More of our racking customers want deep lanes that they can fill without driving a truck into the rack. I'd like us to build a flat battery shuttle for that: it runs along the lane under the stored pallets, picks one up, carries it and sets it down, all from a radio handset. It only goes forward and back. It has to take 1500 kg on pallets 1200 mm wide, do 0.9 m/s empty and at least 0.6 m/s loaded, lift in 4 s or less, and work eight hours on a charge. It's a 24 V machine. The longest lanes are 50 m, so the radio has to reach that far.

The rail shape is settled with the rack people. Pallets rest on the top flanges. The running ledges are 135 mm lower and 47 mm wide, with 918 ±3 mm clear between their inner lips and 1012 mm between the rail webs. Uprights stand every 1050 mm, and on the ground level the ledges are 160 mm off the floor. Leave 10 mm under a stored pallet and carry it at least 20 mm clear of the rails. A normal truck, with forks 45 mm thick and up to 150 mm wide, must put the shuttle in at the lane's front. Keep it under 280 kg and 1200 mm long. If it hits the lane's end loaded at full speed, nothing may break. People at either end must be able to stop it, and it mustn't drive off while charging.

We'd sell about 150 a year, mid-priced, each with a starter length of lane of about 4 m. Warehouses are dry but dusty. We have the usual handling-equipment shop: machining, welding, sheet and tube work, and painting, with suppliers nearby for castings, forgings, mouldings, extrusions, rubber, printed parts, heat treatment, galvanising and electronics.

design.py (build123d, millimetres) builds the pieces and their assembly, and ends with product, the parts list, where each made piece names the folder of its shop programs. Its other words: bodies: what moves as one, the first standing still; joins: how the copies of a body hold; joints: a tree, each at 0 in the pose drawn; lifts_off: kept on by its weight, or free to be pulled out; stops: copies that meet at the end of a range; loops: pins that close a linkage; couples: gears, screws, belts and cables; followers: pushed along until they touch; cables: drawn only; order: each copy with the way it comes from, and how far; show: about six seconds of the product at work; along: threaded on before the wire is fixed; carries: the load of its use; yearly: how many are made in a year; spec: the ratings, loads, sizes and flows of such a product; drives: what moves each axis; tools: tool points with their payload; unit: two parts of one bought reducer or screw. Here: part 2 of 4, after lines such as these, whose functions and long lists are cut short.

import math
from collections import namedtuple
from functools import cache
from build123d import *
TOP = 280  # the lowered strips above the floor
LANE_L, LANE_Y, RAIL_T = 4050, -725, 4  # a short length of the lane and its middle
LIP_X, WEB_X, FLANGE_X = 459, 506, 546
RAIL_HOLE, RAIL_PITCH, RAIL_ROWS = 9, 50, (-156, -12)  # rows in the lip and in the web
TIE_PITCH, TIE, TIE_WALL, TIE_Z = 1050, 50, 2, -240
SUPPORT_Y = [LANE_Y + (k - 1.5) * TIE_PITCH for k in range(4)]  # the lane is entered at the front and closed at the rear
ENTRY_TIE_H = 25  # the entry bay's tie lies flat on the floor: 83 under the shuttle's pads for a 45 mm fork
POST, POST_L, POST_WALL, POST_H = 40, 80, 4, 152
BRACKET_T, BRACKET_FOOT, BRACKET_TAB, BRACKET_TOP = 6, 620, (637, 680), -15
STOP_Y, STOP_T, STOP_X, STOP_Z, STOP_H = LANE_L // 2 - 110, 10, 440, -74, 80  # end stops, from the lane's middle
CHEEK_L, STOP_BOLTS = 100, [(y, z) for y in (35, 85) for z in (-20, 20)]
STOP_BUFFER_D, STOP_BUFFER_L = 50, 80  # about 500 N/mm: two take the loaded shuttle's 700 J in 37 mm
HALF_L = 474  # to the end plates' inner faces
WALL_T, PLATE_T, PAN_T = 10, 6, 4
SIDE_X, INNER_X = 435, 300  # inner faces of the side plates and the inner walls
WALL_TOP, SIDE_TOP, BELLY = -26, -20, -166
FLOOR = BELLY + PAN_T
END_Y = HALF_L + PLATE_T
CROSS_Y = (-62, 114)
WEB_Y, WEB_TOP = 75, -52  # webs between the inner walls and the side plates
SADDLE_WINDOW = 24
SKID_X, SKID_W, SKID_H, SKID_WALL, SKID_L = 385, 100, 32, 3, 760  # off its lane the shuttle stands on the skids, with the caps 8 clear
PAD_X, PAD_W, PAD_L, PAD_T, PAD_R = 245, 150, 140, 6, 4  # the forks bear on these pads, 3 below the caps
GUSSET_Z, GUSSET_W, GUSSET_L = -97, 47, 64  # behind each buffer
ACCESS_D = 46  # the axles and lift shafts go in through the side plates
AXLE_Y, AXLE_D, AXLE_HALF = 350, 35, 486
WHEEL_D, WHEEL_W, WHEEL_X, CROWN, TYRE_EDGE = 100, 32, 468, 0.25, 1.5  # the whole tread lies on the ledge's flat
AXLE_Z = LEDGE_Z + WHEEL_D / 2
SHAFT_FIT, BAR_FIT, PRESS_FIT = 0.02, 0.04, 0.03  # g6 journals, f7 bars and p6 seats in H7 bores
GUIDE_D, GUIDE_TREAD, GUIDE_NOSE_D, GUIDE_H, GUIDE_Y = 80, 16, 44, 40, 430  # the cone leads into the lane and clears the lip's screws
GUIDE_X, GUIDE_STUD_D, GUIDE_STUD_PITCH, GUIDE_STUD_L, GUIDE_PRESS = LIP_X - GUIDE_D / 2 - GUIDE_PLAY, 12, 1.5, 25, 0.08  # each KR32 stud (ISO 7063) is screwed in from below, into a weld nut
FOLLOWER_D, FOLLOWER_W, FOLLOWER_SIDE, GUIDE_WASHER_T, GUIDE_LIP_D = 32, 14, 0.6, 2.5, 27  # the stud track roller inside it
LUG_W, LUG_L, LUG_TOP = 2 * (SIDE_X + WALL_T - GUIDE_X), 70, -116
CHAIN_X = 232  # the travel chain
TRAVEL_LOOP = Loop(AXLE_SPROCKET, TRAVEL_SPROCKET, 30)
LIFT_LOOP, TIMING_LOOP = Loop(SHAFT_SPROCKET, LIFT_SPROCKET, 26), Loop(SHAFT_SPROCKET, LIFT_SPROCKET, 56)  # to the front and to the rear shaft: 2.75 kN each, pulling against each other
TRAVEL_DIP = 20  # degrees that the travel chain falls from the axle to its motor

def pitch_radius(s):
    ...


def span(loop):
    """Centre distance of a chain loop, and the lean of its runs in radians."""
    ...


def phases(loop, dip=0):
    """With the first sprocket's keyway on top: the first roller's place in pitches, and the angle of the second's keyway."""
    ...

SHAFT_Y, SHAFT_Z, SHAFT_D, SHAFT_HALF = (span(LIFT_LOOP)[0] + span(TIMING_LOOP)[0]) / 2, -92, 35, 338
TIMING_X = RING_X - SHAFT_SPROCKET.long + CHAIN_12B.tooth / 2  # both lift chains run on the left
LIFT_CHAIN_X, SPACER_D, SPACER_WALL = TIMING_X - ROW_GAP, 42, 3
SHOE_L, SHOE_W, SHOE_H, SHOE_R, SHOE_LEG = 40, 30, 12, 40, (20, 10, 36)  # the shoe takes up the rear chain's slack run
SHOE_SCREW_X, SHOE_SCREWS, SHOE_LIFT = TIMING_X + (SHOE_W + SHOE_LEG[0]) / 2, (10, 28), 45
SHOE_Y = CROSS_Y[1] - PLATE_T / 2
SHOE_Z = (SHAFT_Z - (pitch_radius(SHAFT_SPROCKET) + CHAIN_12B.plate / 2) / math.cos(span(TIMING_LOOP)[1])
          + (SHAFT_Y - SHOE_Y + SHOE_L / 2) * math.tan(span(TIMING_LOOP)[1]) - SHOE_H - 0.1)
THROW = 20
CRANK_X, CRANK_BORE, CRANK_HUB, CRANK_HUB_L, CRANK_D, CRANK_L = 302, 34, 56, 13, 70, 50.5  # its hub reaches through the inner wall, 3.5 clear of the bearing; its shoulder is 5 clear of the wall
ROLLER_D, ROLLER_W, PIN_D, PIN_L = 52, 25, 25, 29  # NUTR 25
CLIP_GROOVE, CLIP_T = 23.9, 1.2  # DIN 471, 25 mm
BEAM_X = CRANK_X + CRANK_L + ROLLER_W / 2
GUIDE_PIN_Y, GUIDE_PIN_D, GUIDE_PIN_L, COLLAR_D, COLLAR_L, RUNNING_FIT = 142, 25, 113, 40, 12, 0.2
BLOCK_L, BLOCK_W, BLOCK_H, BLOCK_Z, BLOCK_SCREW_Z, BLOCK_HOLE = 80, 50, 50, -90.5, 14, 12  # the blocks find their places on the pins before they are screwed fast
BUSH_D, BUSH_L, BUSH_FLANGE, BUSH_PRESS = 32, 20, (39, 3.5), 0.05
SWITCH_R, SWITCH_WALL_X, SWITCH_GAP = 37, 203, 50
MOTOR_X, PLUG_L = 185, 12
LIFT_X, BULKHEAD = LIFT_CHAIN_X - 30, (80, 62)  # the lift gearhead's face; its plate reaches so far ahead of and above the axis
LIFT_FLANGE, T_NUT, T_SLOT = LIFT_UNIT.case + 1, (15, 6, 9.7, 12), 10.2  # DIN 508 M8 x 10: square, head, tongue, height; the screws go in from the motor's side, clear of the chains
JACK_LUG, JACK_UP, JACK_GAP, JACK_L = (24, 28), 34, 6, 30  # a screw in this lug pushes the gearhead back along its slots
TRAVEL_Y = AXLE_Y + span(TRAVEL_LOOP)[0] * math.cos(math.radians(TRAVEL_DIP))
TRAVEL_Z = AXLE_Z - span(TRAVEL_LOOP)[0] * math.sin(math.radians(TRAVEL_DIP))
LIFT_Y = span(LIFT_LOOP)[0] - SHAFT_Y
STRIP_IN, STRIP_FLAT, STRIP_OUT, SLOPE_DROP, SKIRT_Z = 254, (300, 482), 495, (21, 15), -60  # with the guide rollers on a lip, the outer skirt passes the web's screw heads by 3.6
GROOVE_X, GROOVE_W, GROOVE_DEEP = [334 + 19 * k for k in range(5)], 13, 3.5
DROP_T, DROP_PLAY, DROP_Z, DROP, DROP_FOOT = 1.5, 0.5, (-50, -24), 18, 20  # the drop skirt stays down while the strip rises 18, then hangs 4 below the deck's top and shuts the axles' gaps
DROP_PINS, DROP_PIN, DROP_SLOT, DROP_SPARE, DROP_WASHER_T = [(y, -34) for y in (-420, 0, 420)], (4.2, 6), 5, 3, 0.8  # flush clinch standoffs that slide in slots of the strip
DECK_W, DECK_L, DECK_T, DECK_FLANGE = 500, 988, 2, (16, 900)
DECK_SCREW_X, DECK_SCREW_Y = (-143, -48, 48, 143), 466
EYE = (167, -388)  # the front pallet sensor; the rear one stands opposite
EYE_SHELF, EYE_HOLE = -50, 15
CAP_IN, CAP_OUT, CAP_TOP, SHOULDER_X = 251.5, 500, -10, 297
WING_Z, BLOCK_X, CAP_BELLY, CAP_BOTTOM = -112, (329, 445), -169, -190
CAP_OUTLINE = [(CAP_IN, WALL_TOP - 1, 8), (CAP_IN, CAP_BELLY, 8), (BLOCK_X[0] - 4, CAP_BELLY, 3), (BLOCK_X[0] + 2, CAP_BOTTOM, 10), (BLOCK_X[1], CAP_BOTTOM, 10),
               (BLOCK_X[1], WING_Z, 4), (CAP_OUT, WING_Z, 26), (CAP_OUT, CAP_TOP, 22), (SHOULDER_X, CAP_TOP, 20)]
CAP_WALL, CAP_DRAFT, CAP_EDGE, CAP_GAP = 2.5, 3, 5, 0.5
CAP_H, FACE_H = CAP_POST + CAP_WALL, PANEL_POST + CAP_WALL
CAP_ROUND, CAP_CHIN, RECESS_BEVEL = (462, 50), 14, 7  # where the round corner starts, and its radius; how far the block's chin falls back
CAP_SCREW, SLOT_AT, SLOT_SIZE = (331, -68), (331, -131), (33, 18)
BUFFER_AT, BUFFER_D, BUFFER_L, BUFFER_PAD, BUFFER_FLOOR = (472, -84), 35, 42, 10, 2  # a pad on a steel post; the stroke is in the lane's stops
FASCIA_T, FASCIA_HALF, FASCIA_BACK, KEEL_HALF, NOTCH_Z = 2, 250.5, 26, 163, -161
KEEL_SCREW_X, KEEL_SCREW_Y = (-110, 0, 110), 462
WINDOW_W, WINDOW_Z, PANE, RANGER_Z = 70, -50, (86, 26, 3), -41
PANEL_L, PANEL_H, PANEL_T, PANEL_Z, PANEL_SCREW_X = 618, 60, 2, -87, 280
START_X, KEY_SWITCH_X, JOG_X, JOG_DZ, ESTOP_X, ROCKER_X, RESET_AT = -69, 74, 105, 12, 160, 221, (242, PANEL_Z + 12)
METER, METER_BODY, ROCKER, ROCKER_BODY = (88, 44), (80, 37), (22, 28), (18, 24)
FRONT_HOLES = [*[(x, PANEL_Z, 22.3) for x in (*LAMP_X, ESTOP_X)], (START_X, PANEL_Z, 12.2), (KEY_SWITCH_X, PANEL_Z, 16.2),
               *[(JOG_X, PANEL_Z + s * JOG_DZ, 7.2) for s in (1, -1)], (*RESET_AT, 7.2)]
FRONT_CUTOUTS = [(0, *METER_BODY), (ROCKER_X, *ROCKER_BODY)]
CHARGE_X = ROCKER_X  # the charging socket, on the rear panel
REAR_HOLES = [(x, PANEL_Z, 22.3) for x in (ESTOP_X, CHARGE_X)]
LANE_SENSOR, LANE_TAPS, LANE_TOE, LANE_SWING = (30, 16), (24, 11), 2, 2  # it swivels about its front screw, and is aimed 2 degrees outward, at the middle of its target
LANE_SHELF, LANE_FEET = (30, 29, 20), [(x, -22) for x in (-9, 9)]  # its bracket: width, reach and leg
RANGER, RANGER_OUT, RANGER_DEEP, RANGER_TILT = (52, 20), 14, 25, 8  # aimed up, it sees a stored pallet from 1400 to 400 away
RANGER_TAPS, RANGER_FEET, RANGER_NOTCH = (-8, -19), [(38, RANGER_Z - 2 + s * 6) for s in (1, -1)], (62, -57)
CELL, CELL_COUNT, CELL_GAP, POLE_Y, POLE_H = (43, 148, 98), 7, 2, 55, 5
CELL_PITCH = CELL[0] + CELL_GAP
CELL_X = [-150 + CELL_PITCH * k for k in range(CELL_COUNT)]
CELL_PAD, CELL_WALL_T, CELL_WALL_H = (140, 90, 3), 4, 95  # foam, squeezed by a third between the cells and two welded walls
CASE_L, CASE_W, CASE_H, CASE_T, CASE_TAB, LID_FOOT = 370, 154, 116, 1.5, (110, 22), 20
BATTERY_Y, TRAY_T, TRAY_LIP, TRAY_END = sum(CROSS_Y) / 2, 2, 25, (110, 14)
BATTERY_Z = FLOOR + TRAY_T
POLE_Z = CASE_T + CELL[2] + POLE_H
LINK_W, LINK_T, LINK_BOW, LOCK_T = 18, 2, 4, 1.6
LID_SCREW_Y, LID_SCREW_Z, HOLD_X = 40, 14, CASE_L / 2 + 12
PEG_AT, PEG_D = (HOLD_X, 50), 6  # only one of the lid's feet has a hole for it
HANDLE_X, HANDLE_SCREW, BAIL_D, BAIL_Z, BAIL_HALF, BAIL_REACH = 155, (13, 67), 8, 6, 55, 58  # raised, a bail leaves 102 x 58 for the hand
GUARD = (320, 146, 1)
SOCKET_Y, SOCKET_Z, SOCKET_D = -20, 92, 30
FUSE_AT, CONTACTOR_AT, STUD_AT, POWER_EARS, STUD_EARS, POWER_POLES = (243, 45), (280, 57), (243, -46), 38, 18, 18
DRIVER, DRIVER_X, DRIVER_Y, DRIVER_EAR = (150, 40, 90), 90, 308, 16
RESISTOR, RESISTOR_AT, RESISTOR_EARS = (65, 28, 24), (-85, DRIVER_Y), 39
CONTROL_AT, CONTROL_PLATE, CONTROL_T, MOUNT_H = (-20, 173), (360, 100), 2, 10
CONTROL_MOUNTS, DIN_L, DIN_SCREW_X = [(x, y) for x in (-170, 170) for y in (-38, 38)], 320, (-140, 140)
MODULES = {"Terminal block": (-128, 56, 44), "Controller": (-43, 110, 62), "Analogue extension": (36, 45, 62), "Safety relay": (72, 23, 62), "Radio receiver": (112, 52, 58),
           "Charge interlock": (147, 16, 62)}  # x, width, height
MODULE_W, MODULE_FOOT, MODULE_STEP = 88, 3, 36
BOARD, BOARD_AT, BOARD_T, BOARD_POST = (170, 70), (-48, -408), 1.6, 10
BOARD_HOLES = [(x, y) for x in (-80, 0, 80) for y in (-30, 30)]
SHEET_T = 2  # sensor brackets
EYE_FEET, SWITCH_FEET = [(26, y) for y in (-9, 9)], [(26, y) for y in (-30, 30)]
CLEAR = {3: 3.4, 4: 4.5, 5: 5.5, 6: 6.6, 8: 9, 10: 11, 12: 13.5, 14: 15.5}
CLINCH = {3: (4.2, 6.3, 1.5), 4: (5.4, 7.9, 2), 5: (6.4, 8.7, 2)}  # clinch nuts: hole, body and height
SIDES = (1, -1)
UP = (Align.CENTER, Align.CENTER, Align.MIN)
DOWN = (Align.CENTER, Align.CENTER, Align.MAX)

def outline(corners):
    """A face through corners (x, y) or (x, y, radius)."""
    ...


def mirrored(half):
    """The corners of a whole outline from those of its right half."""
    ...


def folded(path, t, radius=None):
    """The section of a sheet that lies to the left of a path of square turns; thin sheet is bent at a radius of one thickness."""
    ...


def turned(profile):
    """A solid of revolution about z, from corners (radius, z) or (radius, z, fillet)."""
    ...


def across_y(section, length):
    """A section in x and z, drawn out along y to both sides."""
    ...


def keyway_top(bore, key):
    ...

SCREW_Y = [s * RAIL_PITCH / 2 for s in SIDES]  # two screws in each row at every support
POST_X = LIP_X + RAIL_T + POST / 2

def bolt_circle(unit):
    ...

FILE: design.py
# ---------------------------------------------------------------- covers

def cap_body(inset):
    """The corner cap as a solid; with an inset of one wall, the tool that it is formed over."""
    high, start, radius = CAP_H - inset, CAP_ROUND[0], CAP_ROUND[1] - inset
    rim = offset(outline(CAP_OUTLINE), -inset, mode=Mode.PRIVATE) if inset else outline(CAP_OUTLINE)
    chin = CAP_BELLY - 3 + inset / 3
    side = outline([(chin - 30, -5), (chin + 8, -5), (chin + 8, high), (chin, high, 12 - inset), (chin - 30, high - 30 * CAP_CHIN / (CAP_BELLY - CAP_BOTTOM))])
    with BuildPart() as cap:
        extrude(rim, amount=high, taper=CAP_DRAFT)
        with BuildSketch(Plane.XZ):  # the outer corner is rounded
            with Locations((start, high - radius)):
                Rectangle(2 * radius, 2 * radius, align=(Align.MIN, Align.MIN))
                Circle(radius, mode=Mode.SUBTRACT)
        extrude(amount=-CAP_BOTTOM, mode=Mode.SUBTRACT)
        with BuildSketch(Plane.YZ.offset(BLOCK_X[0] - 20)):  # the corner block's chin
            add(outline([(chin - 29, 0), (chin + 7, 0), (chin + 7, high + 5), (chin - 29, high + 5)]))
            add(side, mode=Mode.SUBTRACT)
        extrude(amount=CAP_OUT, mode=Mode.SUBTRACT)
        walls = [f for f in cap.faces() if abs(f.normal_at().Z) < 0.1]
        fillet([e for f in walls for e in f.edges() if min(v.Z for v in e.vertices()) > 1], CAP_EDGE - inset)
        for z, grow in ((FACE_H, 0), (CAP_H + 1, RECESS_BEVEL)):  # the recess for the panel's end
            with BuildSketch(Plane.XY.offset(z - inset)):
                with Locations((0, PANEL_Z)):
                    SlotOverall(PANEL_L + 2 + 2 * grow + inset, PANEL_H + 2 + 2 * grow + inset)
        loft(mode=Mode.SUBTRACT)
        creases = list(cap.edges(Select.NEW))
        with Locations([Location((x, CAP_TOP + 5, 0), (CAP_DRAFT, 0, 0)) for x in GROOVE_X]):  # the strip's grooves run on
            Cylinder(7 + inset, 3 * CAP_H, mode=Mode.SUBTRACT)
        if not inset:  # the sheet rounds the tool's edges
            fillet([e for e in (*creases, *cap.edges(Select.NEW)) if e.center().Z > 1], CAP_WALL)
    return cap.part


@cache
def make_right_cap():
    outside, room = cap_body(0), cap_body(CAP_WALL)
    with BuildPart() as cap:
        add(outside)
        add(room, mode=Mode.SUBTRACT)
        split(bisect_by=Plane.XY.offset(CAP_GAP))
        with BuildSketch():
            with Locations(CAP_SCREW, (PANEL_SCREW_X, PANEL_Z)):
                Circle(CLEAR[5] / 2)
            with Locations(BUFFER_AT):
                Circle(BUFFER_D / 2 + 0.5)
            with Locations(SLOT_AT):
                RectangleRounded(*SLOT_SIZE, 3)
        extrude(amount=2 * CAP_H, mode=Mode.SUBTRACT)
    return cap.part


def make_left_cap():
    return mirror(make_right_cap(), Plane.YZ)


def make_buffer_post():
    r, high = BUFFER_D / 2, BUFFER_L - BUFFER_PAD
    return turned([(CLEAR[6] / 2, 0), (r, 0), (r, high - 0.5), (r - 0.5, high), (CLEAR[6] / 2, high)])


def control_holes(holes, cutouts):
    with BuildSketch(mode=Mode.PRIVATE) as cut:
        for x, z, d in holes:
            with Locations((x, z)):
                Circle(d / 2)
        for x, wide, high in cutouts:
            with Locations((x, PANEL_Z)):
                Rectangle(wide + 0.4, high + 0.4)
    return cut.sketch


def fascia(holes, cutouts):
    under = BELLY - FASCIA_T
    top = [(WALL_TOP, -FASCIA_BACK), (WALL_TOP, FACE_H)]
    keel, wing = [folded([*top, (z, FACE_H), (z, back)], FASCIA_T) for z, back in ((under, -FASCIA_BACK), (NOTCH_Z, CAP_GAP))]
    with BuildPart() as cover:
        extrude(Plane.YZ * keel, amount=KEEL_HALF, both=True)
        for s in SIDES:  # the forks pass under the wings
            extrude(Plane.YZ.offset(s * KEEL_HALF) * wing, amount=FASCIA_HALF - KEEL_HALF, dir=(s, 0, 0))
        with Locations([(s * (KEEL_HALF + FASCIA_T / 2), NOTCH_Z, 0) for s in SIDES]):
            Box(FASCIA_T, 6 * FASCIA_T, 4 * FACE_H, mode=Mode.SUBTRACT)  # bend relief
        with Locations((0, WINDOW_Z, FACE_H)):
            Box(WINDOW_W, 30, 14, align=(Align.CENTER, Align.MIN, Align.CENTER), mode=Mode.SUBTRACT)
        extrude(control_holes(holes, cutouts), amount=2 * FACE_H, mode=Mode.SUBTRACT)
        with Locations([Location((x, WALL_TOP, DECK_SCREW_Y - END_Y), (90, 0, 0)) for x in DECK_SCREW_X]):
            Cylinder(CLINCH[5][0] / 2, 3 * FASCIA_T, mode=Mode.SUBTRACT)
        with Locations([Location((x, BELLY, KEEL_SCREW_Y - END_Y), (90, 0, 0)) for x in KEEL_SCREW_X]):
            Cylinder(CLEAR[4] / 2, 3 * FASCIA_T, mode=Mode.SUBTRACT)
    return cover.part


def make_front_fascia():
    return fascia(FRONT_HOLES, FRONT_CUTOUTS)


def make_rear_fascia():
    return fascia(REAR_HOLES, [])


def panel(holes, cutouts):
    with BuildPart() as plate:
        with BuildSketch():
            with Locations((0, PANEL_Z)):
                SlotOverall(PANEL_L, PANEL_H)
            add(control_holes([*holes, *[(s * PANEL_SCREW_X, PANEL_Z, CLEAR[5]) for s in SIDES]], cutouts), mode=Mode.SUBTRACT)
        extrude(amount=PANEL_T)
    return plate.part


def make_front_panel():
    return panel(FRONT_HOLES, FRONT_CUTOUTS)


def make_rear_panel():
    return panel(REAR_HOLES, [])


def make_window():
    with BuildPart() as pane:
        with BuildSketch():
            RectangleRounded(*PANE[:2], 2)
        extrude(amount=PANE[2])
    return pane.part


def make_deck():
    half, low = DECK_W / 2, DECK_T - DECK_FLANGE[0]
    with BuildPart() as deck:
        add(across_y(folded([(half, low), (half, DECK_T), (-half, DECK_T), (-half, low)], DECK_T), DECK_FLANGE[1]))
        with BuildSketch():
            RectangleRounded(DECK_W - 5 * DECK_T, DECK_L, 2)  # the ends lie on the fascias
        extrude(amount=DECK_T)
        with Locations([(x, s * DECK_SCREW_Y) for x in DECK_SCREW_X for s in SIDES]):
            Hole(CLEAR[6] / 2)
        with Locations([(s * EYE[0], s * EYE[1]) for s in SIDES]):
            Hole(EYE_HOLE / 2)
    return deck.part


# ---------------------------------------------------------------- battery and electrical plates

def along_x(section, length):
    """A section in y and z, drawn out along x to both sides."""
    return extrude(Plane.YZ * section, amount=length / 2, both=True, mode=Mode.PRIVATE)


def trough(wide, high, t):
    return folded([(-wide / 2, high), (-wide / 2, 0), (wide / 2, 0), (wide / 2, high)], t)


def make_battery_tray():
    long = CASE_L + 2 * LID_FOOT + 1 + 4 * TRAY_T
    with BuildPart() as tray:
        add(along_x(trough(CASE_W + 4 + 2 * TRAY_T, TRAY_LIP, TRAY_T), long - 6 * TRAY_T))
        add(across_y(trough(long, TRAY_END[1], TRAY_T), TRAY_END[0]))
        with Locations([(s * HOLD_X, 0) for s in SIDES]):
            Hole(3)  # M6, tapped in line with the floor pan
        with Locations(PEG_AT):
            Hole(PEG_D / 2)
    return tray.part


def make_battery_case():
    inside = CASE_L - 2 * CASE_T
    with BuildPart() as case:
        add(along_x(trough(CASE_W, CASE_H - CASE_T, CASE_T), inside - 6 * CASE_T))
        add(across_y(trough(inside, CASE_TAB[1], CASE_T), CASE_TAB[0]))
        with Locations([Location((0, s * LID_SCREW_Y, LID_SCREW_Z), (0, 90, 0)) for s in SIDES]):
            Cylinder(CLINCH[3][0] / 2, CASE_L, mode=Mode.SUBTRACT)
    return case.part


def make_battery_lid():
    end, toe = CASE_L / 2 - CASE_T, CASE_L / 2 + LID_FOOT
    with BuildPart() as lid:
        add(across_y(folded([(-toe, 0), (-end, 0), (-end, CASE_H - CASE_T), (end, CASE_H - CASE_T), (end, 0), (toe, 0)], CASE_T), CASE_W))
        with Locations([Location((0, s * LID_SCREW_Y, LID_SCREW_Z), (0, 90, 0)) for s in SIDES]):
            Cylinder(CLEAR[3] / 2, CASE_L + 1, mode=Mode.SUBTRACT)
        with Locations(Location((0, SOCKET_Y, SOCKET_Z), (0, 90, 0))):
            Cylinder(SOCKET_D / 2 + 0.2, CASE_L, align=UP, mode=Mode.SUBTRACT)
        with Locations([(s * HOLD_X, 0) for s in SIDES]):
            Hole(CLEAR[6] / 2)
        with Locations(PEG_AT):
            Hole(PEG_D / 2 + 0.5)
        with GridLocations(2 * (HANDLE_X + HANDLE_SCREW[0]), 2 * HANDLE_SCREW[1], 2, 2):
            Hole(CLEAR[5] / 2)
    return lid.part


def make_cell_wall():
    half = CASE_W / 2 - CASE_T
    with BuildPart() as wall:
        extrude(outline(mirrored([(half - 3, 0), (half, 3), (half, CELL_WALL_H)])), amount=CELL_WALL_T)
    return wall.part


def make_cell_pad():
    with BuildPart() as pad:
        with BuildSketch():
            RectangleRounded(*CELL_PAD[:2], PAD_R)
        extrude(amount=CELL_PAD[2])
    return pad.part


def make_pole_guard():  # keeps the lid off the cells' poles
    with BuildPart() as guard:
        with BuildSketch():
            RectangleRounded(*GUARD[:2], 4)
        extrude(amount=GUARD[2])
    return guard.part


def make_control_plate():
    with BuildPart() as plate:
        with BuildSketch():
            RectangleRounded(*CONTROL_PLATE, 4)
        extrude(amount=CONTROL_T)
        with Locations(CONTROL_MOUNTS):
            Hole(CLEAR[4] / 2)
        with Locations([(x, 0) for x in DIN_SCREW_X]):
            Hole(CLINCH[4][0] / 2)
    return plate.part


def make_sensor_stand():
    high = EYE_SHELF - FLOOR
    with BuildPart() as stand:
        add(across_y(folded([(-36, high - SHEET_T), (0, high - SHEET_T), (0, 0), (34, 0)], SHEET_T), 32))
        with Locations((-20, 0)):
            Hole(6.2)
        with Locations(EYE_FEET):
            Hole(CLEAR[4] / 2)
    return stand.part


def make_ranger_bracket():  # its two holes set the distance sensor's aim
    side, tilt = RANGER[0] / 2, math.radians(RANGER_TILT)
    with BuildPart() as bracket:
        with Locations((0, RANGER_Z - 2)):
            add(across_y(folded([(side + SHEET_T, -RANGER_DEEP), (side + SHEET_T, 0), (RANGER_FEET[0][0] + 6, 0)], SHEET_T), 22))
        with Locations(RANGER_FEET):
            Hole(CLEAR[3] / 2)
        with Locations([Location((side, RANGER_Z + z * math.sin(tilt), z * math.cos(tilt)), (0, 90, 0)) for z in RANGER_TAPS]):
            Cylinder(CLEAR[3] / 2, SHEET_T, align=UP, mode=Mode.SUBTRACT)
    return bracket.part


def make_lane_bracket():
    (wide, reach, leg), shelf = LANE_SHELF, -LANE_SENSOR[1] / 2
    with BuildPart() as bracket:
        add(along_x(folded([(shelf - leg, 0), (shelf, 0), (shelf, reach)], SHEET_T), wide))
        with Locations(LANE_FEET):
            Hole(CLEAR[3] / 2)
        with BuildSketch(Plane.XZ.offset(-shelf)):
            with Locations((0, LANE_TAPS[0])):
                Circle(CLEAR[3] / 2)
            with Locations((0, LANE_TAPS[1])):
                SlotCenterToCenter(LANE_SWING, CLEAR[3])  # 4 degrees each way; the sensor is aimed and locked before the cap goes on
        extrude(amount=SHEET_T, mode=Mode.SUBTRACT)
    return bracket.part


def make_switch_bracket():
    high = SHAFT_Z - FLOOR
    with BuildPart() as bracket:
        add(across_y(folded([(0, high + 14), (0, 0), (34, 0)], SHEET_T), 2 * SWITCH_R + 26))
        with BuildSketch(Plane.YZ):
            with Locations((0, high + 20)):
                SlotCenterToCenter(40, SWITCH_GAP, rotation=90)  # the shaft and its key pass
            with Locations([(s * SWITCH_R, high) for s in SIDES]):
                Circle(6.2)
        extrude(amount=SHEET_T, mode=Mode.SUBTRACT)
        with Locations(SWITCH_FEET):
            Hole(CLEAR[4] / 2)
    return bracket.part


def make_relay_board():
    with BuildPart() as board:
        Box(*BOARD, BOARD_T, align=UP)
        with Locations(BOARD_HOLES):
            Hole(1.6)
    return board.part


# ---------------------------------------------------------------- bought: fasteners

KEY_AF = {3: 2, 4: 2.5, 5: 3, 6: 4, 8: 5, 10: 6, 12: 8, 14: 10}
SPANNER = {5: 8, 6: 10, 7: 10, 8: 13, 10: 16, 12: 18, 14: 21, 16: 19}


def socket_screw(head, d, long, top, deep):
    """A screw from the corners of its head; the shank points down."""
    with BuildPart() as screw:
        add(turned([(0, -long), (0.4 * d, -long), (d / 2, 0.1 * d - long), *head, (0, top)]))
        with BuildSketch(Plane.XY.offset(top)):
            RegularPolygon(KEY_AF[d] / 2, 6, major_radius=False)
        extrude(amount=-deep, mode=Mode.SUBTRACT)
    return screw.part


def make_cap_screw(d, long):
    r = {6: 5, 8: 6.5, 10: 8, 12: 9}[d]
    return socket_screw([(d / 2, 0), (r, 0), (r, 0.9 * d), (r - 0.1 * d, d)], d, long, d, 0.55 * d)


def make_button_screw(d, long):
    r, high = {3: 2.85, 4: 3.8, 5: 4.75, 6: 5.25, 8: 7, 10: 8.75}[d], 0.55 * d
    return socket_screw([(d / 2, 0), (r, 0), (r, 0.5 * high, 0.4 * high), (0.42 * d, high)], d, long, high, 0.3 * d)


def make_sunk_screw(d, long):
    return socket_screw([(d / 2, -0.62 * d), (1.12 * d, 0)], d, long, 0, 0.35 * d)


def make_set_screw(d, long):
    with BuildPart() as screw:
        add(turned([(0, -long), (d / 2 - 0.6, -long), (d / 2, 0.6 - long), (d / 2, 0), (0, 0)]))
        with BuildSketch():
            RegularPolygon(d / 4, 6, major_radius=False)
        extrude(amount=-0.4 * long, mode=Mode.SUBTRACT)
    return screw.part


def make_hex_bolt(d, long):
    with BuildPart() as bolt:
        with BuildSketch():
            RegularPolygon(SPANNER[d] / 2, 6, major_radius=False)
        extrude(amount={8: 5.3, 10: 6.4, 14: 8.8}[d])
        Cylinder(d / 2, long, align=DOWN)
    return bolt.part


def make_nut(d, high, collar=0, across=None):
    with BuildPart() as nut:
        with BuildSketch():
            RegularPolygon((across or SPANNER[d]) / 2, 6, major_radius=False)
        extrude(amount=high)
        if collar:
            Cylinder(0.7 * d, high + collar, align=UP)
        Hole(d / 2)
    return nut.part


def make_ring(bore, outside, high):
    with BuildPart() as ring:
        Cylinder(outside / 2, high, align=UP)
        Hole(bore / 2)
    return ring.part


def make_dowel(d, long):
    with BuildPart() as pin:
        Cylinder(d / 2, long, align=UP)
        chamfer(pin.edges().filter_by(GeomType.CIRCLE), 0.1 * d)
    return pin.part


def make_clinch_nut(d):
    shank, body, high = CLINCH[d]
    return turned([(d / 2, -0.9), (shank / 2, -0.9), (shank / 2, 0), (body / 2, 0), (body / 2, high), (d / 2, high)])


def make_t_nut():  # the head stands on z = 0, the tongue points down
    square, head, tongue, high = T_NUT
    with BuildPart() as nut:
        Box(square, square, head, align=UP)
        Box(square, tongue, high - head, align=DOWN)
        Hole(4)
    return nut.part


def make_post(d, across, long, stud):
    with BuildPart() as post:
        with BuildSketch():
            RegularPolygon(across / 2, 6, major_radius=False)
        extrude(amount=long)
        Cylinder(d / 2, stud, align=DOWN)
        with Locations((0, 0, long)):
            Cylinder(d / 2, 2 * d, align=DOWN, mode=Mode.SUBTRACT)
    return post.part


def make_key(key):
    with BuildPart() as bar:
        with BuildSketch():
            SlotOverall(key.long, key.wide)
        extrude(amount=key.high)
    return bar.part


def make_circlip():
    with BuildPart() as clip:
        with BuildSketch():
            with Locations((0.6, 0)):
                Circle(14.4)
            with Locations((-14, 3.4), (-14, -3.4)):
                Circle(2.4)
                Circle(1, mode=Mode.SUBTRACT)
            Circle(CLIP_GROOVE / 2, mode=Mode.SUBTRACT)
            Rectangle(20, 2.4, align=(Align.MAX, Align.CENTER), mode=Mode.SUBTRACT)
        extrude(amount=CLIP_T)
    return clip.part


# ---------------------------------------------------------------- bought: bearings and drives

GRUB_TURNS = (30, 150)


def make_bearing_housing(b):
    with BuildPart() as housing:
        with BuildSketch():
            ear, big = (b.long - b.bolts) / 2, b.wide / 2
            lean = math.asin((big - ear) / (b.bolts / 2))
            add(outline([(big / math.sin(lean), 0, ear), (0, big / math.cos(lean), big), (-big / math.sin(lean), 0, ear), (0, -big / math.cos(lean), big)]))
        extrude(amount=b.flange)
        with Locations((0, 0, b.flange)):
            Cone(big - 2, 0.46 * b.wide, b.high - b.flange, align=UP)
        with Locations(Pos(0, 0, (b.flange + b.high) / 2 + 1) * Rot(0, 0, 50) * Rot(0, 90, 0)):  # grease nipple
            Cylinder(3.5, big + 4, align=UP)
            Cylinder(2.2, big + 8, align=UP)
        with Locations((0, 0, b.middle)):
            Cylinder(b.seat / 2 + 0.02, b.outer, mode=Mode.SUBTRACT)  # the insert's ball seat
        Hole(b.seat / 2 - 2)
        with GridLocations(b.bolts, 0, 2, 1):
            Hole(8)
    return housing.part


def make_bearing_outer(b):
    return turned([(b.rim / 2 + 0.05, b.middle - b.outer / 2), (b.seat / 2, b.middle - b.outer / 2), (b.seat / 2, b.middle + b.outer / 2), (b.rim / 2 + 0.05, b.middle + b.outer / 2)])


def grub_frames(b):
    return [Pos(0, 0, b.middle - b.short + b.ring - b.end) * Rot(0, 0, turn) * Rot(0, 90, 0) for turn in GRUB_TURNS]


def make_bearing_inner(b):
    with BuildPart() as ring:
        with Locations((0, 0, b.middle - b.short)):
            Cylinder(b.rim / 2, b.ring, align=UP)
        Hole(b.bore / 2)
        chamfer(ring.edges().filter_by(GeomType.CIRCLE), 0.6)
        with Locations(grub_frames(b)):
            Cylinder(b.grub / 2, b.rim, align=UP, mode=Mode.SUBTRACT)
    return ring.part


def make_roller_inner():
    return turned([(PIN_D / 2, 0), (20, 0), (20, 3), (16, 3), (16, ROLLER_W - 3), (20, ROLLER_W - 3), (20, ROLLER_W), (PIN_D / 2, ROLLER_W)])


def make_roller_outer():
    return turned([(20.1, 0.5), (ROLLER_D / 2, 0.5, 1), (ROLLER_D / 2, ROLLER_W - 0.5, 1), (20.1, ROLLER_W - 0.5), (20.1, ROLLER_W - 3.05), (16.03, ROLLER_W - 3.05), (16.03, 3.05), (20.1, 3.05)])


def make_guide_stud():
    ring = -FOLLOWER_SIDE - FOLLOWER_W
    low = ring - FOLLOWER_SIDE
    with BuildPart() as stud:
        add(turned([(0, GUIDE_STUD_L), (GUIDE_STUD_D / 2, GUIDE_STUD_L), (GUIDE_STUD_D / 2, 0), (12, 0), (12, -3), (9, -3), (9, low + 3), (12, low + 3), (12, low), (0, low)]))
        with BuildSketch(Plane.XY.offset(low)):
            RegularPolygon(3, 6, major_radius=False)
        extrude(amount=6, mode=Mode.SUBTRACT)
    return stud.part


def make_guide_ring():
    top, low = -FOLLOWER_SIDE, -FOLLOWER_SIDE - FOLLOWER_W
    return turned([(12.1, top), (FOLLOWER_D / 2, top, 0.6), (FOLLOWER_D / 2, low, 0.6), (12.1, low), (12.1, low + 2.45), (9.03, low + 2.45), (9.03, top - 2.45), (12.1, top - 2.45)])


def make_bush():
    r, high, seat = BUSH_FLANGE[0] / 2, BUSH_FLANGE[1], (BUSH_D + BUSH_PRESS) / 2
    return turned([(GUIDE_PIN_D / 2, high - BUSH_L), (seat, high - BUSH_L), (seat, 0), (r, 0), (r, high), (GUIDE_PIN_D / 2 + 0.5, high), (GUIDE_PIN_D / 2, high - 0.5)])


def make_sprocket(s):  # a tooth gap and the keyway point along x
    c, p = s.chain, pitch_radius(s)
    tips, seat, flank = p + 0.22 * c.pitch, 0.51 * c.roller, 0.12 * c.roller * (s.teeth + 2)
    half_seat = math.radians(66 - 45 / s.teeth)
    end = Vector(p - seat * math.cos(half_seat), seat * math.sin(half_seat))
    centre = Vector(p - (seat + flank) * math.cos(half_seat), (seat + flank) * math.sin(half_seat))
    turn = math.atan2(centre.Y, centre.X) - math.acos((centre.length ** 2 + (tips + 0.3) ** 2 - flank ** 2) / (2 * centre.length * (tips + 0.3)))
    tip = Vector(math.cos(turn), math.sin(turn)) * (tips + 0.3)
    mid = centre + ((end + tip) / 2 - centre).normalized() * flank
    root, side, half = tips - c.pitch / 2, 0.13 * c.pitch, c.tooth / 2
    rims = [(r, row + z) for row in s.rows for r, z in [(s.hub / 2, -half), (root, -half), (tips, side - half), (tips, half - side), (root, half), (s.hub / 2, half)]]
    bore, back = s.bore / 2, s.long - half
    blank = turned([(bore, 1 - half), (bore + 1, -half), *rims[1:], (s.hub / 2, back), (bore + 1, back), (bore, back - 1)])
    with BuildSketch(mode=Mode.PRIVATE) as gap:
        with BuildLine():
            ThreePointArc(end, (p - seat, 0), (end.X, -end.Y))
            ThreePointArc((end.X, -end.Y), (mid.X, -mid.Y), (tip.X, -tip.Y))
            Polyline((tip.X, -tip.Y), (tips + 2, -tip.Y), (tips + 2, tip.Y), tip)
            ThreePointArc(tip, mid, end)
        make_face()
    with BuildPart() as sprocket:
        add(blank)
        with BuildSketch(*[Plane.XY.offset(row - half) for row in s.rows]):
            with PolarLocations(0, s.teeth):
                add(gap.sketch)
        extrude(amount=c.tooth, mode=Mode.SUBTRACT)
        Box(keyway_top(s.bore, s.key), s.key.wide, 3 * s.long, align=(Align.MIN, Align.CENTER, Align.CENTER), mode=Mode.SUBTRACT)
        with Locations(Location((0, 0, s.grub), (0, 90, 0))):
            Cylinder(3, s.hub / 2 + 1, align=UP, mode=Mode.SUBTRACT)  # M6 set screw
    return sprocket.part


def chain_pins(loop, dip):
    """The pins of a loop, clockwise from the top of its first sprocket; the second lies along x."""
    (c, lean), pitch, n1, n2 = span(loop), loop.first.chain.pitch, loop.first.teeth, loop.second.teeth
    r1, r2 = pitch_radius(loop.first), pitch_radius(loop.second)
    run, wrap, pins = c * math.cos(lean) / pitch, n2 * (0.5 - lean / math.pi), []
    for k in range(loop.links):
        s = (k + phases(loop, dip)[0]) % loop.links
        if s < run:
            pins.append(Vector(math.sin(lean), math.cos(lean)) * r1 + Vector(math.cos(lean), -math.sin(lean)) * s * pitch)
        elif s < run + wrap:
            pins.append(Vector(c, 0) + Vector(0, r2).rotate(Axis.Z, -math.degrees(lean) - (s - run) * 360 / n2))
        elif s < 2 * run + wrap:
            pins.append(Vector(c + r2 * math.sin(lean), -r2 * math.cos(lean)) - Vector(math.cos(lean), math.sin(lean)) * (s - run - wrap) * pitch)
        else:
            pins.append(Vector(0, -r1).rotate(Axis.Z, math.degrees(lean) - (s - 2 * run - wrap) * 360 / n1))
    return pins


def chain_link(c, inside, thick, pin, long):
    with BuildPart(mode=Mode.PRIVATE) as link:
        with BuildSketch(Plane.XY.offset(inside / 2), Plane.XY.offset(-inside / 2 - thick)):
            SlotCenterToCenter(c.pitch, c.plate)
        extrude(amount=thick)
        with GridLocations(c.pitch, 0, 2, 1):
            Cylinder(pin / 2, long)
    return link.part


def make_chain(loop, dip=0):
    c, pins = loop.first.chain, chain_pins(loop, dip)
    places = [Location((p + q) / 2, (0, 0, math.degrees(math.atan2(q.Y - p.Y, q.X - p.X)))) for p, q in zip(pins, pins[1:] + pins[:1])]
    inner, outer = chain_link(c, c.inside, (c.inner - c.inside) / 2, c.roller, c.inside), chain_link(c, c.inner + 0.2, 1.5, c.pin, c.wide)
    with BuildPart() as chain:
        with Locations(places[::2]):
            add(inner)
        with Locations(places[1::2]):
            add(outer)
    return chain.part


def motor_stations(u):
    """Where the stator, the brake and the encoder begin, and where the unit ends."""
    return -u.case_l, -u.case_l - u.stator_l, -u.case_l - u.stator_l - u.brake_l, -u.case_l - u.stator_l - u.brake_l - u.encoder_l


def motor_plugs(u):
    _, brake, encoder, end = motor_stations(u)
    return brake + 12, (brake + encoder) / 2, (encoder + end) / 2


def make_gearhead(u):
    adapter = 30 - u.case_l
    with BuildPart() as case:
        Cylinder(u.case / 2, -adapter, align=DOWN)
        chamfer(case.edges().filter_by(GeomType.CIRCLE), 1)
        Cylinder(u.pilot / 2, 4, align=UP)
        if u.square:  # a square output flange with through holes
            with BuildSketch():
                RectangleRounded(LIFT_FLANGE, LIFT_FLANGE, 8)
            extrude(amount=-u.square)
        with BuildSketch(Plane.XY.offset(adapter)):
            RectangleRounded(u.flange, u.flange, 8)
        extrude(amount=-30)
        Hole(u.shaft / 2 + 0.05)
        with Locations((0, 0, -27.9)):
            Cylinder(0.38 * u.case, -adapter - 31.8, align=DOWN, mode=Mode.SUBTRACT)
        with Locations(bolt_circle(u)):
            Cylinder((CLEAR[u.thread] if u.square else u.thread) / 2, u.square or 2 * u.thread + 2, align=DOWN, mode=Mode.SUBTRACT)
    return case.part


def make_gearhead_output(u):
    r, back, carrier = (u.shaft - SHAFT_FIT) / 2, 34 - u.case_l, 0.35 * u.case
    with BuildPart() as output:
        add(turned([(0, u.shaft_l), (r - 1, u.shaft_l), (r, u.shaft_l - 1), (r, -28), (carrier, -28), (carrier, back), (7.5, back), (7.5, back + 16), (0, back + 16)]))
        with BuildSketch(Plane.YZ.offset(u.shaft / 2 - u.key.deep)):
            with Locations((0, u.key_at)):
                SlotOverall(u.key.long, u.key.wide, rotation=90)
        extrude(amount=u.key.high, mode=Mode.SUBTRACT)
    return output.part


def motor_section(u, start, end, room, plug, plug_d, shut=False):
    """A length of the motor's square body, hollow, with a socket on its side."""
    with BuildPart() as body:
        with BuildSketch(Plane.XY.offset(start)) as section:
            Rectangle(u.flange, u.flange)
            chamfer(section.vertices(), 0.12 * u.flange)
        extrude(amount=end - start)
        with Locations((0, 0, start)):
            Cylinder(7.05, start - end - 3 * shut, align=DOWN, mode=Mode.SUBTRACT)
        with Locations((0, 0, start - 6)):
            Cylinder(room / 2, start - end - 12, align=DOWN, mode=Mode.SUBTRACT)
        with Locations(Location((-u.flange / 2 + 4, u.plug_y, plug), (0, -90, 0))):
            Cylinder(plug_d / 2, PLUG_L + 4, align=UP)
    return body.part

def make_motor_stator(u):
    return motor_section(u, *motor_stations(u)[:2], 0.5 * u.flange + 1, motor_plugs(u)[0], 18)


def make_motor_brake(u):
    return motor_section(u, *motor_stations(u)[1:3], 0.6 * u.flange + 1, motor_plugs(u)[1], 12)


def make_motor_encoder(u):
    return motor_section(u, *motor_stations(u)[2:], 0.45 * u.flange + 1, motor_plugs(u)[2], 14, shut=True)


def make_motor_rotor(u):
    stator, brake, encoder, end = motor_stations(u)
    with BuildPart() as rotor:
        with Locations((0, 0, end + 8)):
            Cylinder(7, stator + 49 - end - 8, align=UP)  # its front end is the sun pinion
        for start, long, d in ((brake + 6.1, u.stator_l - 12.2, 0.5), (encoder + 14, 5, 0.6), (end + 10, 2, 0.45)):  # magnets, brake disc, code disc
            with Locations((0, 0, start)):
                Cylinder(d * u.flange / 2, long, align=UP)
    return rotor.part


# ---------------------------------------------------------------- bought: controls, sensors and electrics

SKIN = PANEL_T + FASCIA_T
LAMP_DEEP, BUTTON_DEEP, ESTOP_DEEP, METER_DEEP, SENSOR_DEEP, CHARGE_DEEP = 42, 22, 50, 18, 18, 24


def make_lamp():
    return turned([(0, -LAMP_DEEP), (10, -LAMP_DEEP), (10, -20), (11, -20), (11, 0), (13.5, 0), (13.5, 7.5, 4), (0, 9)])


def make_button(thread, head, high):
    return turned([(0, -BUTTON_DEEP), (thread / 2, -BUTTON_DEEP), (thread / 2, 0), (head / 2, 0), (head / 2, 2, 0.6), (0.34 * head, 2), (0.34 * head, high, 0.6), (0, high)])


def make_key_switch():
    return turned([(0, -BUTTON_DEEP), (8, -BUTTON_DEEP), (8, 0), (10.5, 0), (10.5, 6, 1.5), (5, 6), (5, -8), (0, -8)])


def make_key_barrel():
    with BuildPart() as barrel:
        with Locations((0, 0, -8)):
            Cylinder(5, 14.5, align=UP)
        Box(7, 1.6, 10, align=UP, mode=Mode.SUBTRACT)
    return barrel.part


def make_estop_body():
    return turned([(0, -22), (11, -22), (11, 0), (14.75, 0), (14.75, 11, 1), (9, 11), (9, -6), (0, -6)])


def make_estop_head():
    return turned([(0, -1), (9, -1), (9, 17), (25, 19, 1.5), (25, 29, 5), (12, 33, 30), (0, 33)])


def make_estop_contacts():
    with BuildPart() as block:
        with Locations((0, 0, -14)):
            Box(30, 40, ESTOP_DEEP - 14, align=DOWN)
        chamfer(block.edges().filter_by(Axis.X).group_by(Axis.Z)[0], 6)
        Cylinder(11, 22, align=DOWN, mode=Mode.SUBTRACT)
    return block.part


def snap_in(bezel, body, deep, window, sunk):
    """A housing that snaps into a rectangular cut-out."""
    barbs = outline(mirrored([(body[0] / 2, -SKIN - 6), (body[0] / 2 + 0.7, -SKIN), (0.1, -SKIN)]))
    with BuildPart() as housing:
        with BuildSketch():
            RectangleRounded(*bezel, 1.5)
        extrude(amount=3)
        chamfer(housing.edges().group_by(Axis.Z)[-1], 1)
        Box(*body, deep, align=DOWN)
        add(across_y(barbs, 8))
        with Locations((0, 0, 3)):
            Box(*window, sunk, align=DOWN, mode=Mode.SUBTRACT)
    return housing.part


METER_GLASS, ROCKER_KEY = (76, 27), (13, 19)


def make_meter():
    return snap_in(METER, METER_BODY, METER_DEEP, METER_GLASS, 3)


def make_meter_glass():
    with BuildPart() as glass:
        Box(*METER_GLASS, 2, align=UP)
    return glass.part


def make_rocker_housing():
    return snap_in(ROCKER, ROCKER_BODY, METER_DEEP, ROCKER_KEY, 5)


def make_rocker():
    half = ROCKER_KEY[1] / 2
    return along_x(outline([(-half, -2), (half, -2), (half, 3.5), (0, 4, 20), (-half, 7)]), ROCKER_KEY[0])


def make_buffer():  # a steel washer is moulded in under the screw's head
    r = BUFFER_D / 2
    return turned([(3.2, 0), (r, 0), (r, 1.5), (r - 4, BUFFER_PAD, 3), (5.5, BUFFER_PAD), (5.5, BUFFER_FLOOR), (3.2, BUFFER_FLOOR)])


def make_stop_buffer():
    r = STOP_BUFFER_D / 2
    return turned([(0, -STOP_T), (5, -STOP_T), (5, 0), (r, 0), (r, 3), (r - 3, STOP_BUFFER_L / 2, 150), (r, STOP_BUFFER_L - 3), (r, STOP_BUFFER_L, 1), (0, STOP_BUFFER_L)])


def make_charging_socket():  # with its cover shut
    return turned([(0, -CHARGE_DEEP), (11, -CHARGE_DEEP), (11, 0), (15, 0), (15, 3), (13.5, 3), (13.5, 8, 2), (0, 8)])


def sensor_body(size, out, deep):
    with BuildPart(mode=Mode.PRIVATE) as body:
        with BuildSketch(Plane.XY.offset(-deep)):
            RectangleRounded(*size, 3)
        extrude(amount=deep + out)
        with Locations([(s * size[0] / 5, 0, out) for s in SIDES]):
            Cylinder(5, 0.6, align=DOWN, mode=Mode.SUBTRACT)  # sender and receiver
    return body.part


LANE_HOLES = [Location((0, -LANE_SENSOR[1] / 2, z), (90, 0, 0)) for z in LANE_TAPS]


def make_lane_sensor():
    body = sensor_body(LANE_SENSOR, CAP_H - 1, SENSOR_DEEP)
    with BuildPart() as sensor:
        add(body)
        with Locations(LANE_HOLES):
            Cylinder(1.5, 8, align=DOWN, mode=Mode.SUBTRACT)  # M3
    return sensor.part


RANGER_HOLES = [Location((RANGER[0] / 2, 0, z), (0, 90, 0)) for z in RANGER_TAPS]


def make_distance_sensor():
    body = sensor_body(RANGER, RANGER_OUT, RANGER_DEEP)
    with BuildPart() as sensor:
        add(body)
        with Locations(RANGER_HOLES):
            Cylinder(1.5, 8, align=DOWN, mode=Mode.SUBTRACT)  # M3
    return sensor.part


EYE_L, EYE_TOP, PROXIMITY_L, PROXIMITY_GAP = 50, WALL_TOP + 1, 45, 1


def make_barrel_sensor(d, long):
    return turned([(0, -long), (d / 2 - 1, -long), (d / 2, 1 - long), (d / 2, -0.5), (d / 2 - 0.5, 0), (0, 0)])


def make_aerial():
    return turned([(0, -14), (5, -14), (5, 0), (20, 0), (19, 16, 5), (0, 16)])


def make_grommet(hole, bore, wall):
    half, r = wall / 2, hole / 2
    return turned([(bore / 2, -half - 3), (r - 0.5, -half - 3), (r + 0.7, -half), (r, -half), (r, half), (r + 2.5, half), (r + 2.5, half + 2, 1), (bore / 2, half + 2, 1)])


def make_wire_saddle():
    half = SADDLE_WINDOW / 2
    with BuildPart() as saddle:
        with BuildSketch(Plane.XZ):
            add(outline(mirrored([(half + 3, 0), (half + 3, SADDLE_WINDOW + 4, 5)])))
            add(outline(mirrored([(half, 2), (half, SADDLE_WINDOW + 2, 2)])), mode=Mode.SUBTRACT)
        extrude(amount=3, both=True)
        Box(2 * half + 6, 20, 2, align=UP)
    return saddle.part


def make_blanking_plug():
    r = ACCESS_D / 2
    return turned([(0, 0), (r - 1.5, 0), (r - 1.5, -WALL_T - 3), (r - 0.5, -WALL_T - 3), (r + 0.6, -WALL_T), (r, -WALL_T), (r, 0), (r + 2, 0), (r + 2, 1.5, 1), (0, 1.5)])


def make_cell():
    with BuildPart() as cell:
        with BuildSketch():
            RectangleRounded(*CELL[:2], 3)
        extrude(amount=CELL[2])
        with Locations([(0, s * POLE_Y, CELL[2] + POLE_H) for s in SIDES]):
            Cylinder(9, POLE_H, align=DOWN)
            Cylinder(3, 9, align=DOWN, mode=Mode.SUBTRACT)
    return cell.part


def make_cell_link():  # its bow lets the cells breathe
    half = CELL_PITCH / 2
    under = [(half + LINK_W / 2, 0), (12, 0, 5), (4, LINK_BOW, 3)]
    over = [(4.5, LINK_BOW + LINK_T, 5), (12.5, LINK_T, 3), (half + LINK_W / 2, LINK_T)]
    with BuildPart() as link:
        add(across_y(outline([*mirrored(under), *mirrored(over[::-1])[::-1]]), LINK_W))
        with GridLocations(CELL_PITCH, 0, 2, 1):
            Hole(CLEAR[6] / 2)
    return link.part


LUG_REACH = 15


def make_cable_lug():
    with BuildPart() as lug:
        Cylinder(6.5, LINK_T, align=UP)
        Box(LUG_REACH, 8, LINK_T, align=(Align.MIN, Align.CENTER, Align.MIN))
        with Locations((LUG_REACH, 0, 0)):
            Box(8, 8, 7, align=(Align.MAX, Align.CENTER, Align.MIN))
        Hole(3.2)
    return lug.part


BMS, BMS_AT = (22, 50, 78), (163, 45)
PACK_FUSE, PACK_FUSE_AT = (20, 28, 60), (163, -56)


def make_pack_fuse():
    with BuildPart() as fuse:
        Box(*PACK_FUSE, align=UP)
        fillet(fuse.edges().filter_by(Axis.Z), 3)
    return fuse.part


def make_bms():
    with BuildPart() as unit:
        Box(*BMS, align=UP)
        with Locations([(-BMS[0] / 2, y, 0) for y in range(-18, 19, 6)]):
            Box(6, 3, BMS[2], align=UP, mode=Mode.SUBTRACT)  # cooling fins
    return unit.part


def make_battery_socket():
    with BuildPart() as socket:
        add(turned([(0, -20), (SOCKET_D / 2, -20), (SOCKET_D / 2, 0), (19, 0), (19, 3), (11, 3), (11, -12), (0, -12)]))
        with Locations((10, 0, -12)):
            Box(4, 3, 15, align=UP)  # key
    return socket.part


PLUG_OUT = 35


def make_battery_plug():
    with BuildPart() as plug:
        add(turned([(0, -11), (11, -11), (11, 3), (16, 3), (16, PLUG_OUT, 3), (0, PLUG_OUT)]))
        with Locations((10, 0, -12)):
            Box(4.4, 3.2, 15, align=UP, mode=Mode.SUBTRACT)
    return plug.part


def make_handle():  # the plate of a folding handle; the bail turns about y
    x, y = HANDLE_SCREW
    with BuildPart() as plate:
        with BuildSketch():
            RectangleRounded(2 * (x + 7), 2 * (y + 7), 3)
        extrude(amount=BAIL_Z - BAIL_D / 2)
        with Locations([(x / 2, s * y) for s in SIDES]):
            Box(x + 14, 12, 2 * BAIL_Z, align=UP)
        with Locations(Location((0, 0, BAIL_Z + 0.1), (90, 0, 0))):
            Cylinder(BAIL_D / 2 + 0.1, 2 * (y + 7), mode=Mode.SUBTRACT)
        with Locations([(x, s * y) for s in SIDES]):
            Cylinder(2.5, 10, align=UP, mode=Mode.SUBTRACT)  # M5
    return plate.part


def make_handle_bail():
    end = HANDLE_SCREW[1] + 5
    with BuildPart() as bail:
        with BuildLine(Plane.XY.offset(BAIL_Z)):
            FilletPolyline((0, -end), (0, -BAIL_HALF), (-BAIL_REACH, -BAIL_HALF), (-BAIL_REACH, BAIL_HALF), (0, BAIL_HALF), (0, end), radius=5.5)
        with BuildSketch(Plane.XZ.offset(end)):
            with Locations((0, BAIL_Z)):
                Circle(BAIL_D / 2)
        sweep()
    return bail.part


FUSE_H, CONTACTOR_H, STUD_H, EAR_T = 30, 48, 30, 4


def make_power_block(wide, high):
    """A fuse holder or contactor: a body with two poles on top and two feet."""
    with BuildPart() as block:
        Box(wide, 60, high - 8, align=UP)
        fillet(block.edges().filter_by(Axis.Z), 4)
        with BuildSketch():
            SlotCenterToCenter(2 * POWER_EARS, 12, rotation=90)
            with GridLocations(0, 2 * POWER_EARS, 1, 2):
                Circle(CLEAR[4] / 2, mode=Mode.SUBTRACT)
        extrude(amount=EAR_T)
        with GridLocations(0, 2 * POWER_POLES, 1, 2):
            Cylinder(6, high, align=UP)
    return block.part


def make_minus_stud():
    with BuildPart() as stud:
        add(turned([(0, 0), (10, 0), (10, STUD_H - 6, 2), (6, STUD_H - 6), (6, STUD_H), (0, STUD_H)]))
        with BuildSketch():
            SlotCenterToCenter(2 * STUD_EARS, 12)
        extrude(amount=EAR_T)
        with GridLocations(2 * STUD_EARS, 0, 2, 1):
            Hole(CLEAR[4] / 2)
    return stud.part


PORT_L, PORT_Z, SUPPLY_Z = 6, -116, -146


def make_driver():
    long, wide, high = DRIVER
    with BuildPart() as driver:
        Box(*DRIVER, align=UP)
        with Locations([(x, 0, high) for x in range(-63, 64, 9)]):
            Box(5, wide, 10, align=DOWN, mode=Mode.SUBTRACT)  # cooling fins
        Box(long + 2 * DRIVER_EAR, wide, EAR_T, align=UP)
        with Locations((long / 2, 0, SUPPLY_Z - FLOOR), (-long / 2, 0, SUPPLY_Z - FLOOR), (-long / 2, 0, PORT_Z - FLOOR)):
            Box(2 * PORT_L, 32, 14)  # plugs: supply, command, motor
        with GridLocations(long + 2 * DRIVER_EAR - 10, 0, 2, 1):
            Hole(CLEAR[4] / 2)
    return driver.part


def make_brake_resistor():
    long, wide, high = RESISTOR
    with BuildPart() as resistor:
        Box(*RESISTOR, align=UP)
        with Locations([(0, y, high) for y in range(-9, 10, 6)]):
            Box(long, 3, 4, align=DOWN, mode=Mode.SUBTRACT)  # cooling fins
        Box(2 * RESISTOR_EARS + 12, wide, EAR_T, align=UP)
        with GridLocations(2 * RESISTOR_EARS, 0, 2, 1):
            Hole(CLEAR[4] / 2)
    return resistor.part


def make_rubber_mount():
    return turned([(0, -PAN_T), (2, -PAN_T), (2, 0), (7.5, 0), (7.5, MOUNT_H), (2, MOUNT_H), (2, MOUNT_H - 6), (0, MOUNT_H - 6)])


def make_din_rail():  # EN 60715, 35 x 7.5
    with BuildPart() as rail:
        add(along_x(outline([*mirrored([(13.5, 0), (13.5, 6.5), (17.5, 6.5), (17.5, 7.5), (12.5, 7.5), (12.5, 1)])]), DIN_L))
        with Locations([(x, 0) for x in DIN_SCREW_X]):
            Hole(CLEAR[4] / 2)
    return rail.part


def make_module(name):  # clips on the EN 60715 rail
    _, wide, high = MODULES[name]
    half, step, top = MODULE_W / 2, MODULE_FOOT + MODULE_STEP, MODULE_FOOT + high
    section = outline(mirrored([(17.5, 7.5), (17.5, 6.5), (17, 6.5), (18, MODULE_FOOT), (half, MODULE_FOOT), (half, step), (26, step), (26, top, 2)]))
    with BuildPart() as module:
        add(along_x(section, wide))
        with Locations((0, 35, step), (0, -35, step)):
            with GridLocations(7, 0, wide // 7 - 1, 1):
                Box(4, 4, 1.5, align=DOWN, mode=Mode.SUBTRACT)  # terminals
    return module.part


# ---------------------------------------------------------------- places

def at(x, y, z, axis=(0, 0, 1), x_dir=(1, 0, 0)):
    return Location(Plane((x, y, TOP + z), x_dir=x_dir, z_dir=axis))


def flat(s, x, y, z):
    """At s * x, facing the way of s across the lane, with the piece's y up."""
    return at(s * x, y, z, (s, 0, 0), (0, s, 0))


def keyed(s, x, y, z):
    """The same with the piece's x, its keyway, up."""
    return at(s * x, y, z, (s, 0, 0), (0, 0, 1))


def pair(x, z):
    return [(s * x, z) for s in SIDES]


def on_faces(spots, out=0):
    return [face * Pos(x, z, out) for face in FACES for x, z in spots]


def on_panel(x, z=PANEL_Z):
    return FACES[0] * Pos(x, z, PANEL_FACE)


def set_screw_on(place, s):
    return place * Pos(keyway_top(s.bore, s.key) + 7.7, 0, s.grub) * Rot(0, 90, 0)


def placed(name, piece):
    return [place * piece for place in PLACES[name]]


ENDS = (-1, 1)  # front, rear
CORNERS = [(s, e) for e in ENDS for s in SIDES]  # front right, front left, rear right, rear left
FLIP = Rot(180, 0, 0)
HALVES = [at(0, 0, 0), at(0, 0, 0, x_dir=(-1, 0, 0))]
FACES = [at(0, e * END_Y, 0, (0, e, 0), (-e, 0, 0)) for e in ENDS]
PANEL_FACE, BEHIND = FACE_H + PANEL_T, Pos(0, 0, -SKIN) * FLIP
ESTOPS = on_faces([(ESTOP_X, PANEL_Z)], PANEL_FACE)
CHARGE_SOCKET = FACES[1] * Pos(CHARGE_X, PANEL_Z, PANEL_FACE)
AXLE_BEARINGS = [flat(-s, -SIDE_X, e * AXLE_Y, AXLE_Z) for s, e in CORNERS]
SHAFT_BEARINGS = [flat(-s, -INNER_X, e * SHAFT_Y, SHAFT_Z) for s, e in CORNERS]
WHEELS = [keyed(s, WHEEL_X, e * AXLE_Y, AXLE_Z) for s, e in CORNERS]
GUIDES = [at(s * GUIDE_X, e * GUIDE_Y, LUG_TOP - WALL_T) for s, e in CORNERS]
CRANKS = [keyed(s, CRANK_X, e * SHAFT_Y, SHAFT_Z) for s, e in CORNERS]
ROLLERS = [p * Pos(-THROW, 0, CRANK_L) for p in CRANKS]
BLOCKS = [at(s * BEAM_X, e * GUIDE_PIN_Y, BLOCK_Z, x_dir=(s, 0, 0)) for s, e in CORNERS]
DROP_X = STRIP_IN - DROP_PLAY - DROP_T
DROP_STUDS = [flat(s, DROP_X, y, z) for s in SIDES for y, z in DROP_PINS]
TRAVEL_FACE, LIFT_PLATE = flat(1, MOTOR_X, TRAVEL_Y, TRAVEL_Z), flat(-1, LIFT_X, LIFT_Y, SHAFT_Z)
LIFT_FACE = LIFT_PLATE * Rot(0, 0, 180)
JACK = at(JACK_LUG[0] / 2 - LIFT_X, LIFT_Y - LIFT_FLANGE / 2, SHAFT_Z + JACK_UP, (0, -1, 0))
TRAVEL_OUTPUT, LIFT_OUTPUT = TRAVEL_FACE * Rot(0, 0, phases(TRAVEL_LOOP, TRAVEL_DIP)[1]), LIFT_PLATE * Rot(0, 0, phases(TIMING_LOOP)[1])
TRAVEL_PINION, LIFT_PINION = [p * Pos(0, 0, z) * FLIP for p, z in ((TRAVEL_OUTPUT, CHAIN_X - MOTOR_X), (LIFT_OUTPUT, TIMING_X - LIFT_X))]
AXLE_WHEEL = keyed(-1, -CHAIN_X, AXLE_Y, AXLE_Z)
SHAFT_WHEELS = [keyed(-1, LIFT_CHAIN_X, -SHAFT_Y, SHAFT_Z), keyed(-1, TIMING_X, SHAFT_Y, SHAFT_Z)]
SHOE_BOLTS = [at(-SHOE_SCREW_X, SHOE_Y - SHOE_LEG[1], SHOE_Z + z, (0, -1, 0)) for z in SHOE_SCREWS]
SHOE_BACKS = [p * Pos(0, 0, -SHOE_LEG[1] - PLATE_T) * FLIP for p in SHOE_BOLTS]
FOLLOWERS = [p * Pos(0, 0, -GUIDE_WASHER_T) for p in GUIDES]
RANGERS = [p * Rot(-RANGER_TILT, 0, 0) for p in on_faces([(0, RANGER_Z)])]
LANE_BRACKETS = on_faces(pair(*SLOT_AT))
LANE_SENSORS = [p * Pos(0, 0, LANE_TAPS[0]) * Rot(0, s * LANE_TOE, 0) * Pos(0, 0, -LANE_TAPS[0]) for p, s in zip(LANE_BRACKETS, 2 * SIDES)]
SUPPORTS = [(s, y) for y in SUPPORT_Y for s in SIDES]
STOP_HOLES = [(s, LANE_Y + e * (STOP_Y + y), STOP_Z + z) for s, e in CORNERS for y, z in STOP_BOLTS]
PACK = at(0, BATTERY_Y, BATTERY_Z)
SOCKET = keyed(1, CASE_L / 2, BATTERY_Y + SOCKET_Y, BATTERY_Z + SOCKET_Z)
HANDLES = [PACK * Rot(0, 0, turn) * Pos(HANDLE_X, 0, CASE_H) for turn in (0, 180)]
POLES = [PACK * Pos(x, s * POLE_Y, POLE_Z + LINK_T) for x in CELL_X for s in SIDES]
LINKS = [(x + CELL_PITCH / 2, POLE_Y * (-1) ** k) for k, x in enumerate(CELL_X[:-1])]
CONTROLS = at(*CONTROL_AT, FLOOR + MOUNT_H)
STANDS = [h * Pos(EYE[0] - 20, EYE[1], FLOOR) * Rot(0, 0, 180) for h in HALVES]
SWITCH_BRACKET = at(SWITCH_WALL_X, SHAFT_Y, FLOOR)
BOARD_TOP = FLOOR + BOARD_POST + BOARD_T

PLACES = {
    "Rail": [Pos(0, LANE_Y) * half for half in HALVES],
    "Entry tie": [at(0, SUPPORT_Y[0], ENTRY_TIE_H / 2 - TOP)],
    "Cross tie": [at(0, y, TIE_Z) for y in SUPPORT_Y[1:]],
    "Rail post": [at(s * POST_X, y, -TOP, x_dir=(s, 0, 0)) for s, y in SUPPORTS],
    "Rail cleat": [flat(s, WEB_X + RAIL_T, y, RAIL_ROWS[1]) for s, y in SUPPORTS],
    "Rail bracket": [at(0, y - (POST_L + BRACKET_T) / 2 + s * BRACKET_T / 2, 0, (0, -s, 0), (s, 0, 0)) for s, y in SUPPORTS],
    "Rail screw": [flat(-s, -x, y + dy, z) for s, y in SUPPORTS for x, z in zip((LIP_X, WEB_X), RAIL_ROWS) for dy in SCREW_Y],
    "Rail nut": [keyed(s, LIP_X + RAIL_T + POST_WALL, y + dy, RAIL_ROWS[0]) for s, y in SUPPORTS for dy in SCREW_Y],
    "End stop": [at(0, LANE_Y + e * (STOP_Y + STOP_T / 2), 0, (0, -s, 0), (s, 0, 0)) for s, e in CORNERS],
    "Stop cheek": [at(s * (WEB_X - STOP_T / 2), LANE_Y + e * STOP_Y, STOP_Z, (e, 0, 0), (0, e, 0)) for s, e in CORNERS],
    "Stop gusset": [at(0, LANE_Y + e * STOP_Y, STOP_Z, (0, 0, s * e), (s, 0, 0)) for s, e in CORNERS],
    "Stop buffer": [at(s * BUFFER_AT[0], LANE_Y + e * STOP_Y, BUFFER_AT[1], (0, -e, 0)) for s, e in CORNERS],
    "Stop bolt": [flat(-s, STOP_T - WEB_X, y, z) for s, y, z in STOP_HOLES],
    "Stop nut": [flat(s, WEB_X + RAIL_T, y, z) for s, y, z in STOP_HOLES],
    "Floor pan": [at(0, 0, BELLY)],
    "Side plate": [flat(s, SIDE_X, 0, 0) for s in SIDES],
    "Inner wall": [flat(s, INNER_X, 0, 0) for s in SIDES],
    "End plate": FACES,
    "Cross member": [at(0, y, 0, (0, -1, 0)) for y in CROSS_Y],
    "Frame web": [at(0, e * WEB_Y, 0, (0, -s, 0), (s, 0, 0)) for s, e in CORNERS],
    "Buffer gusset": [at(0, e * HALF_L, GUSSET_Z, (0, 0, -s * e), (s, 0, 0)) for s, e in CORNERS],
    "Skid": [at(s * SKID_X, 0, BELLY - SKID_H) for s in SIDES],
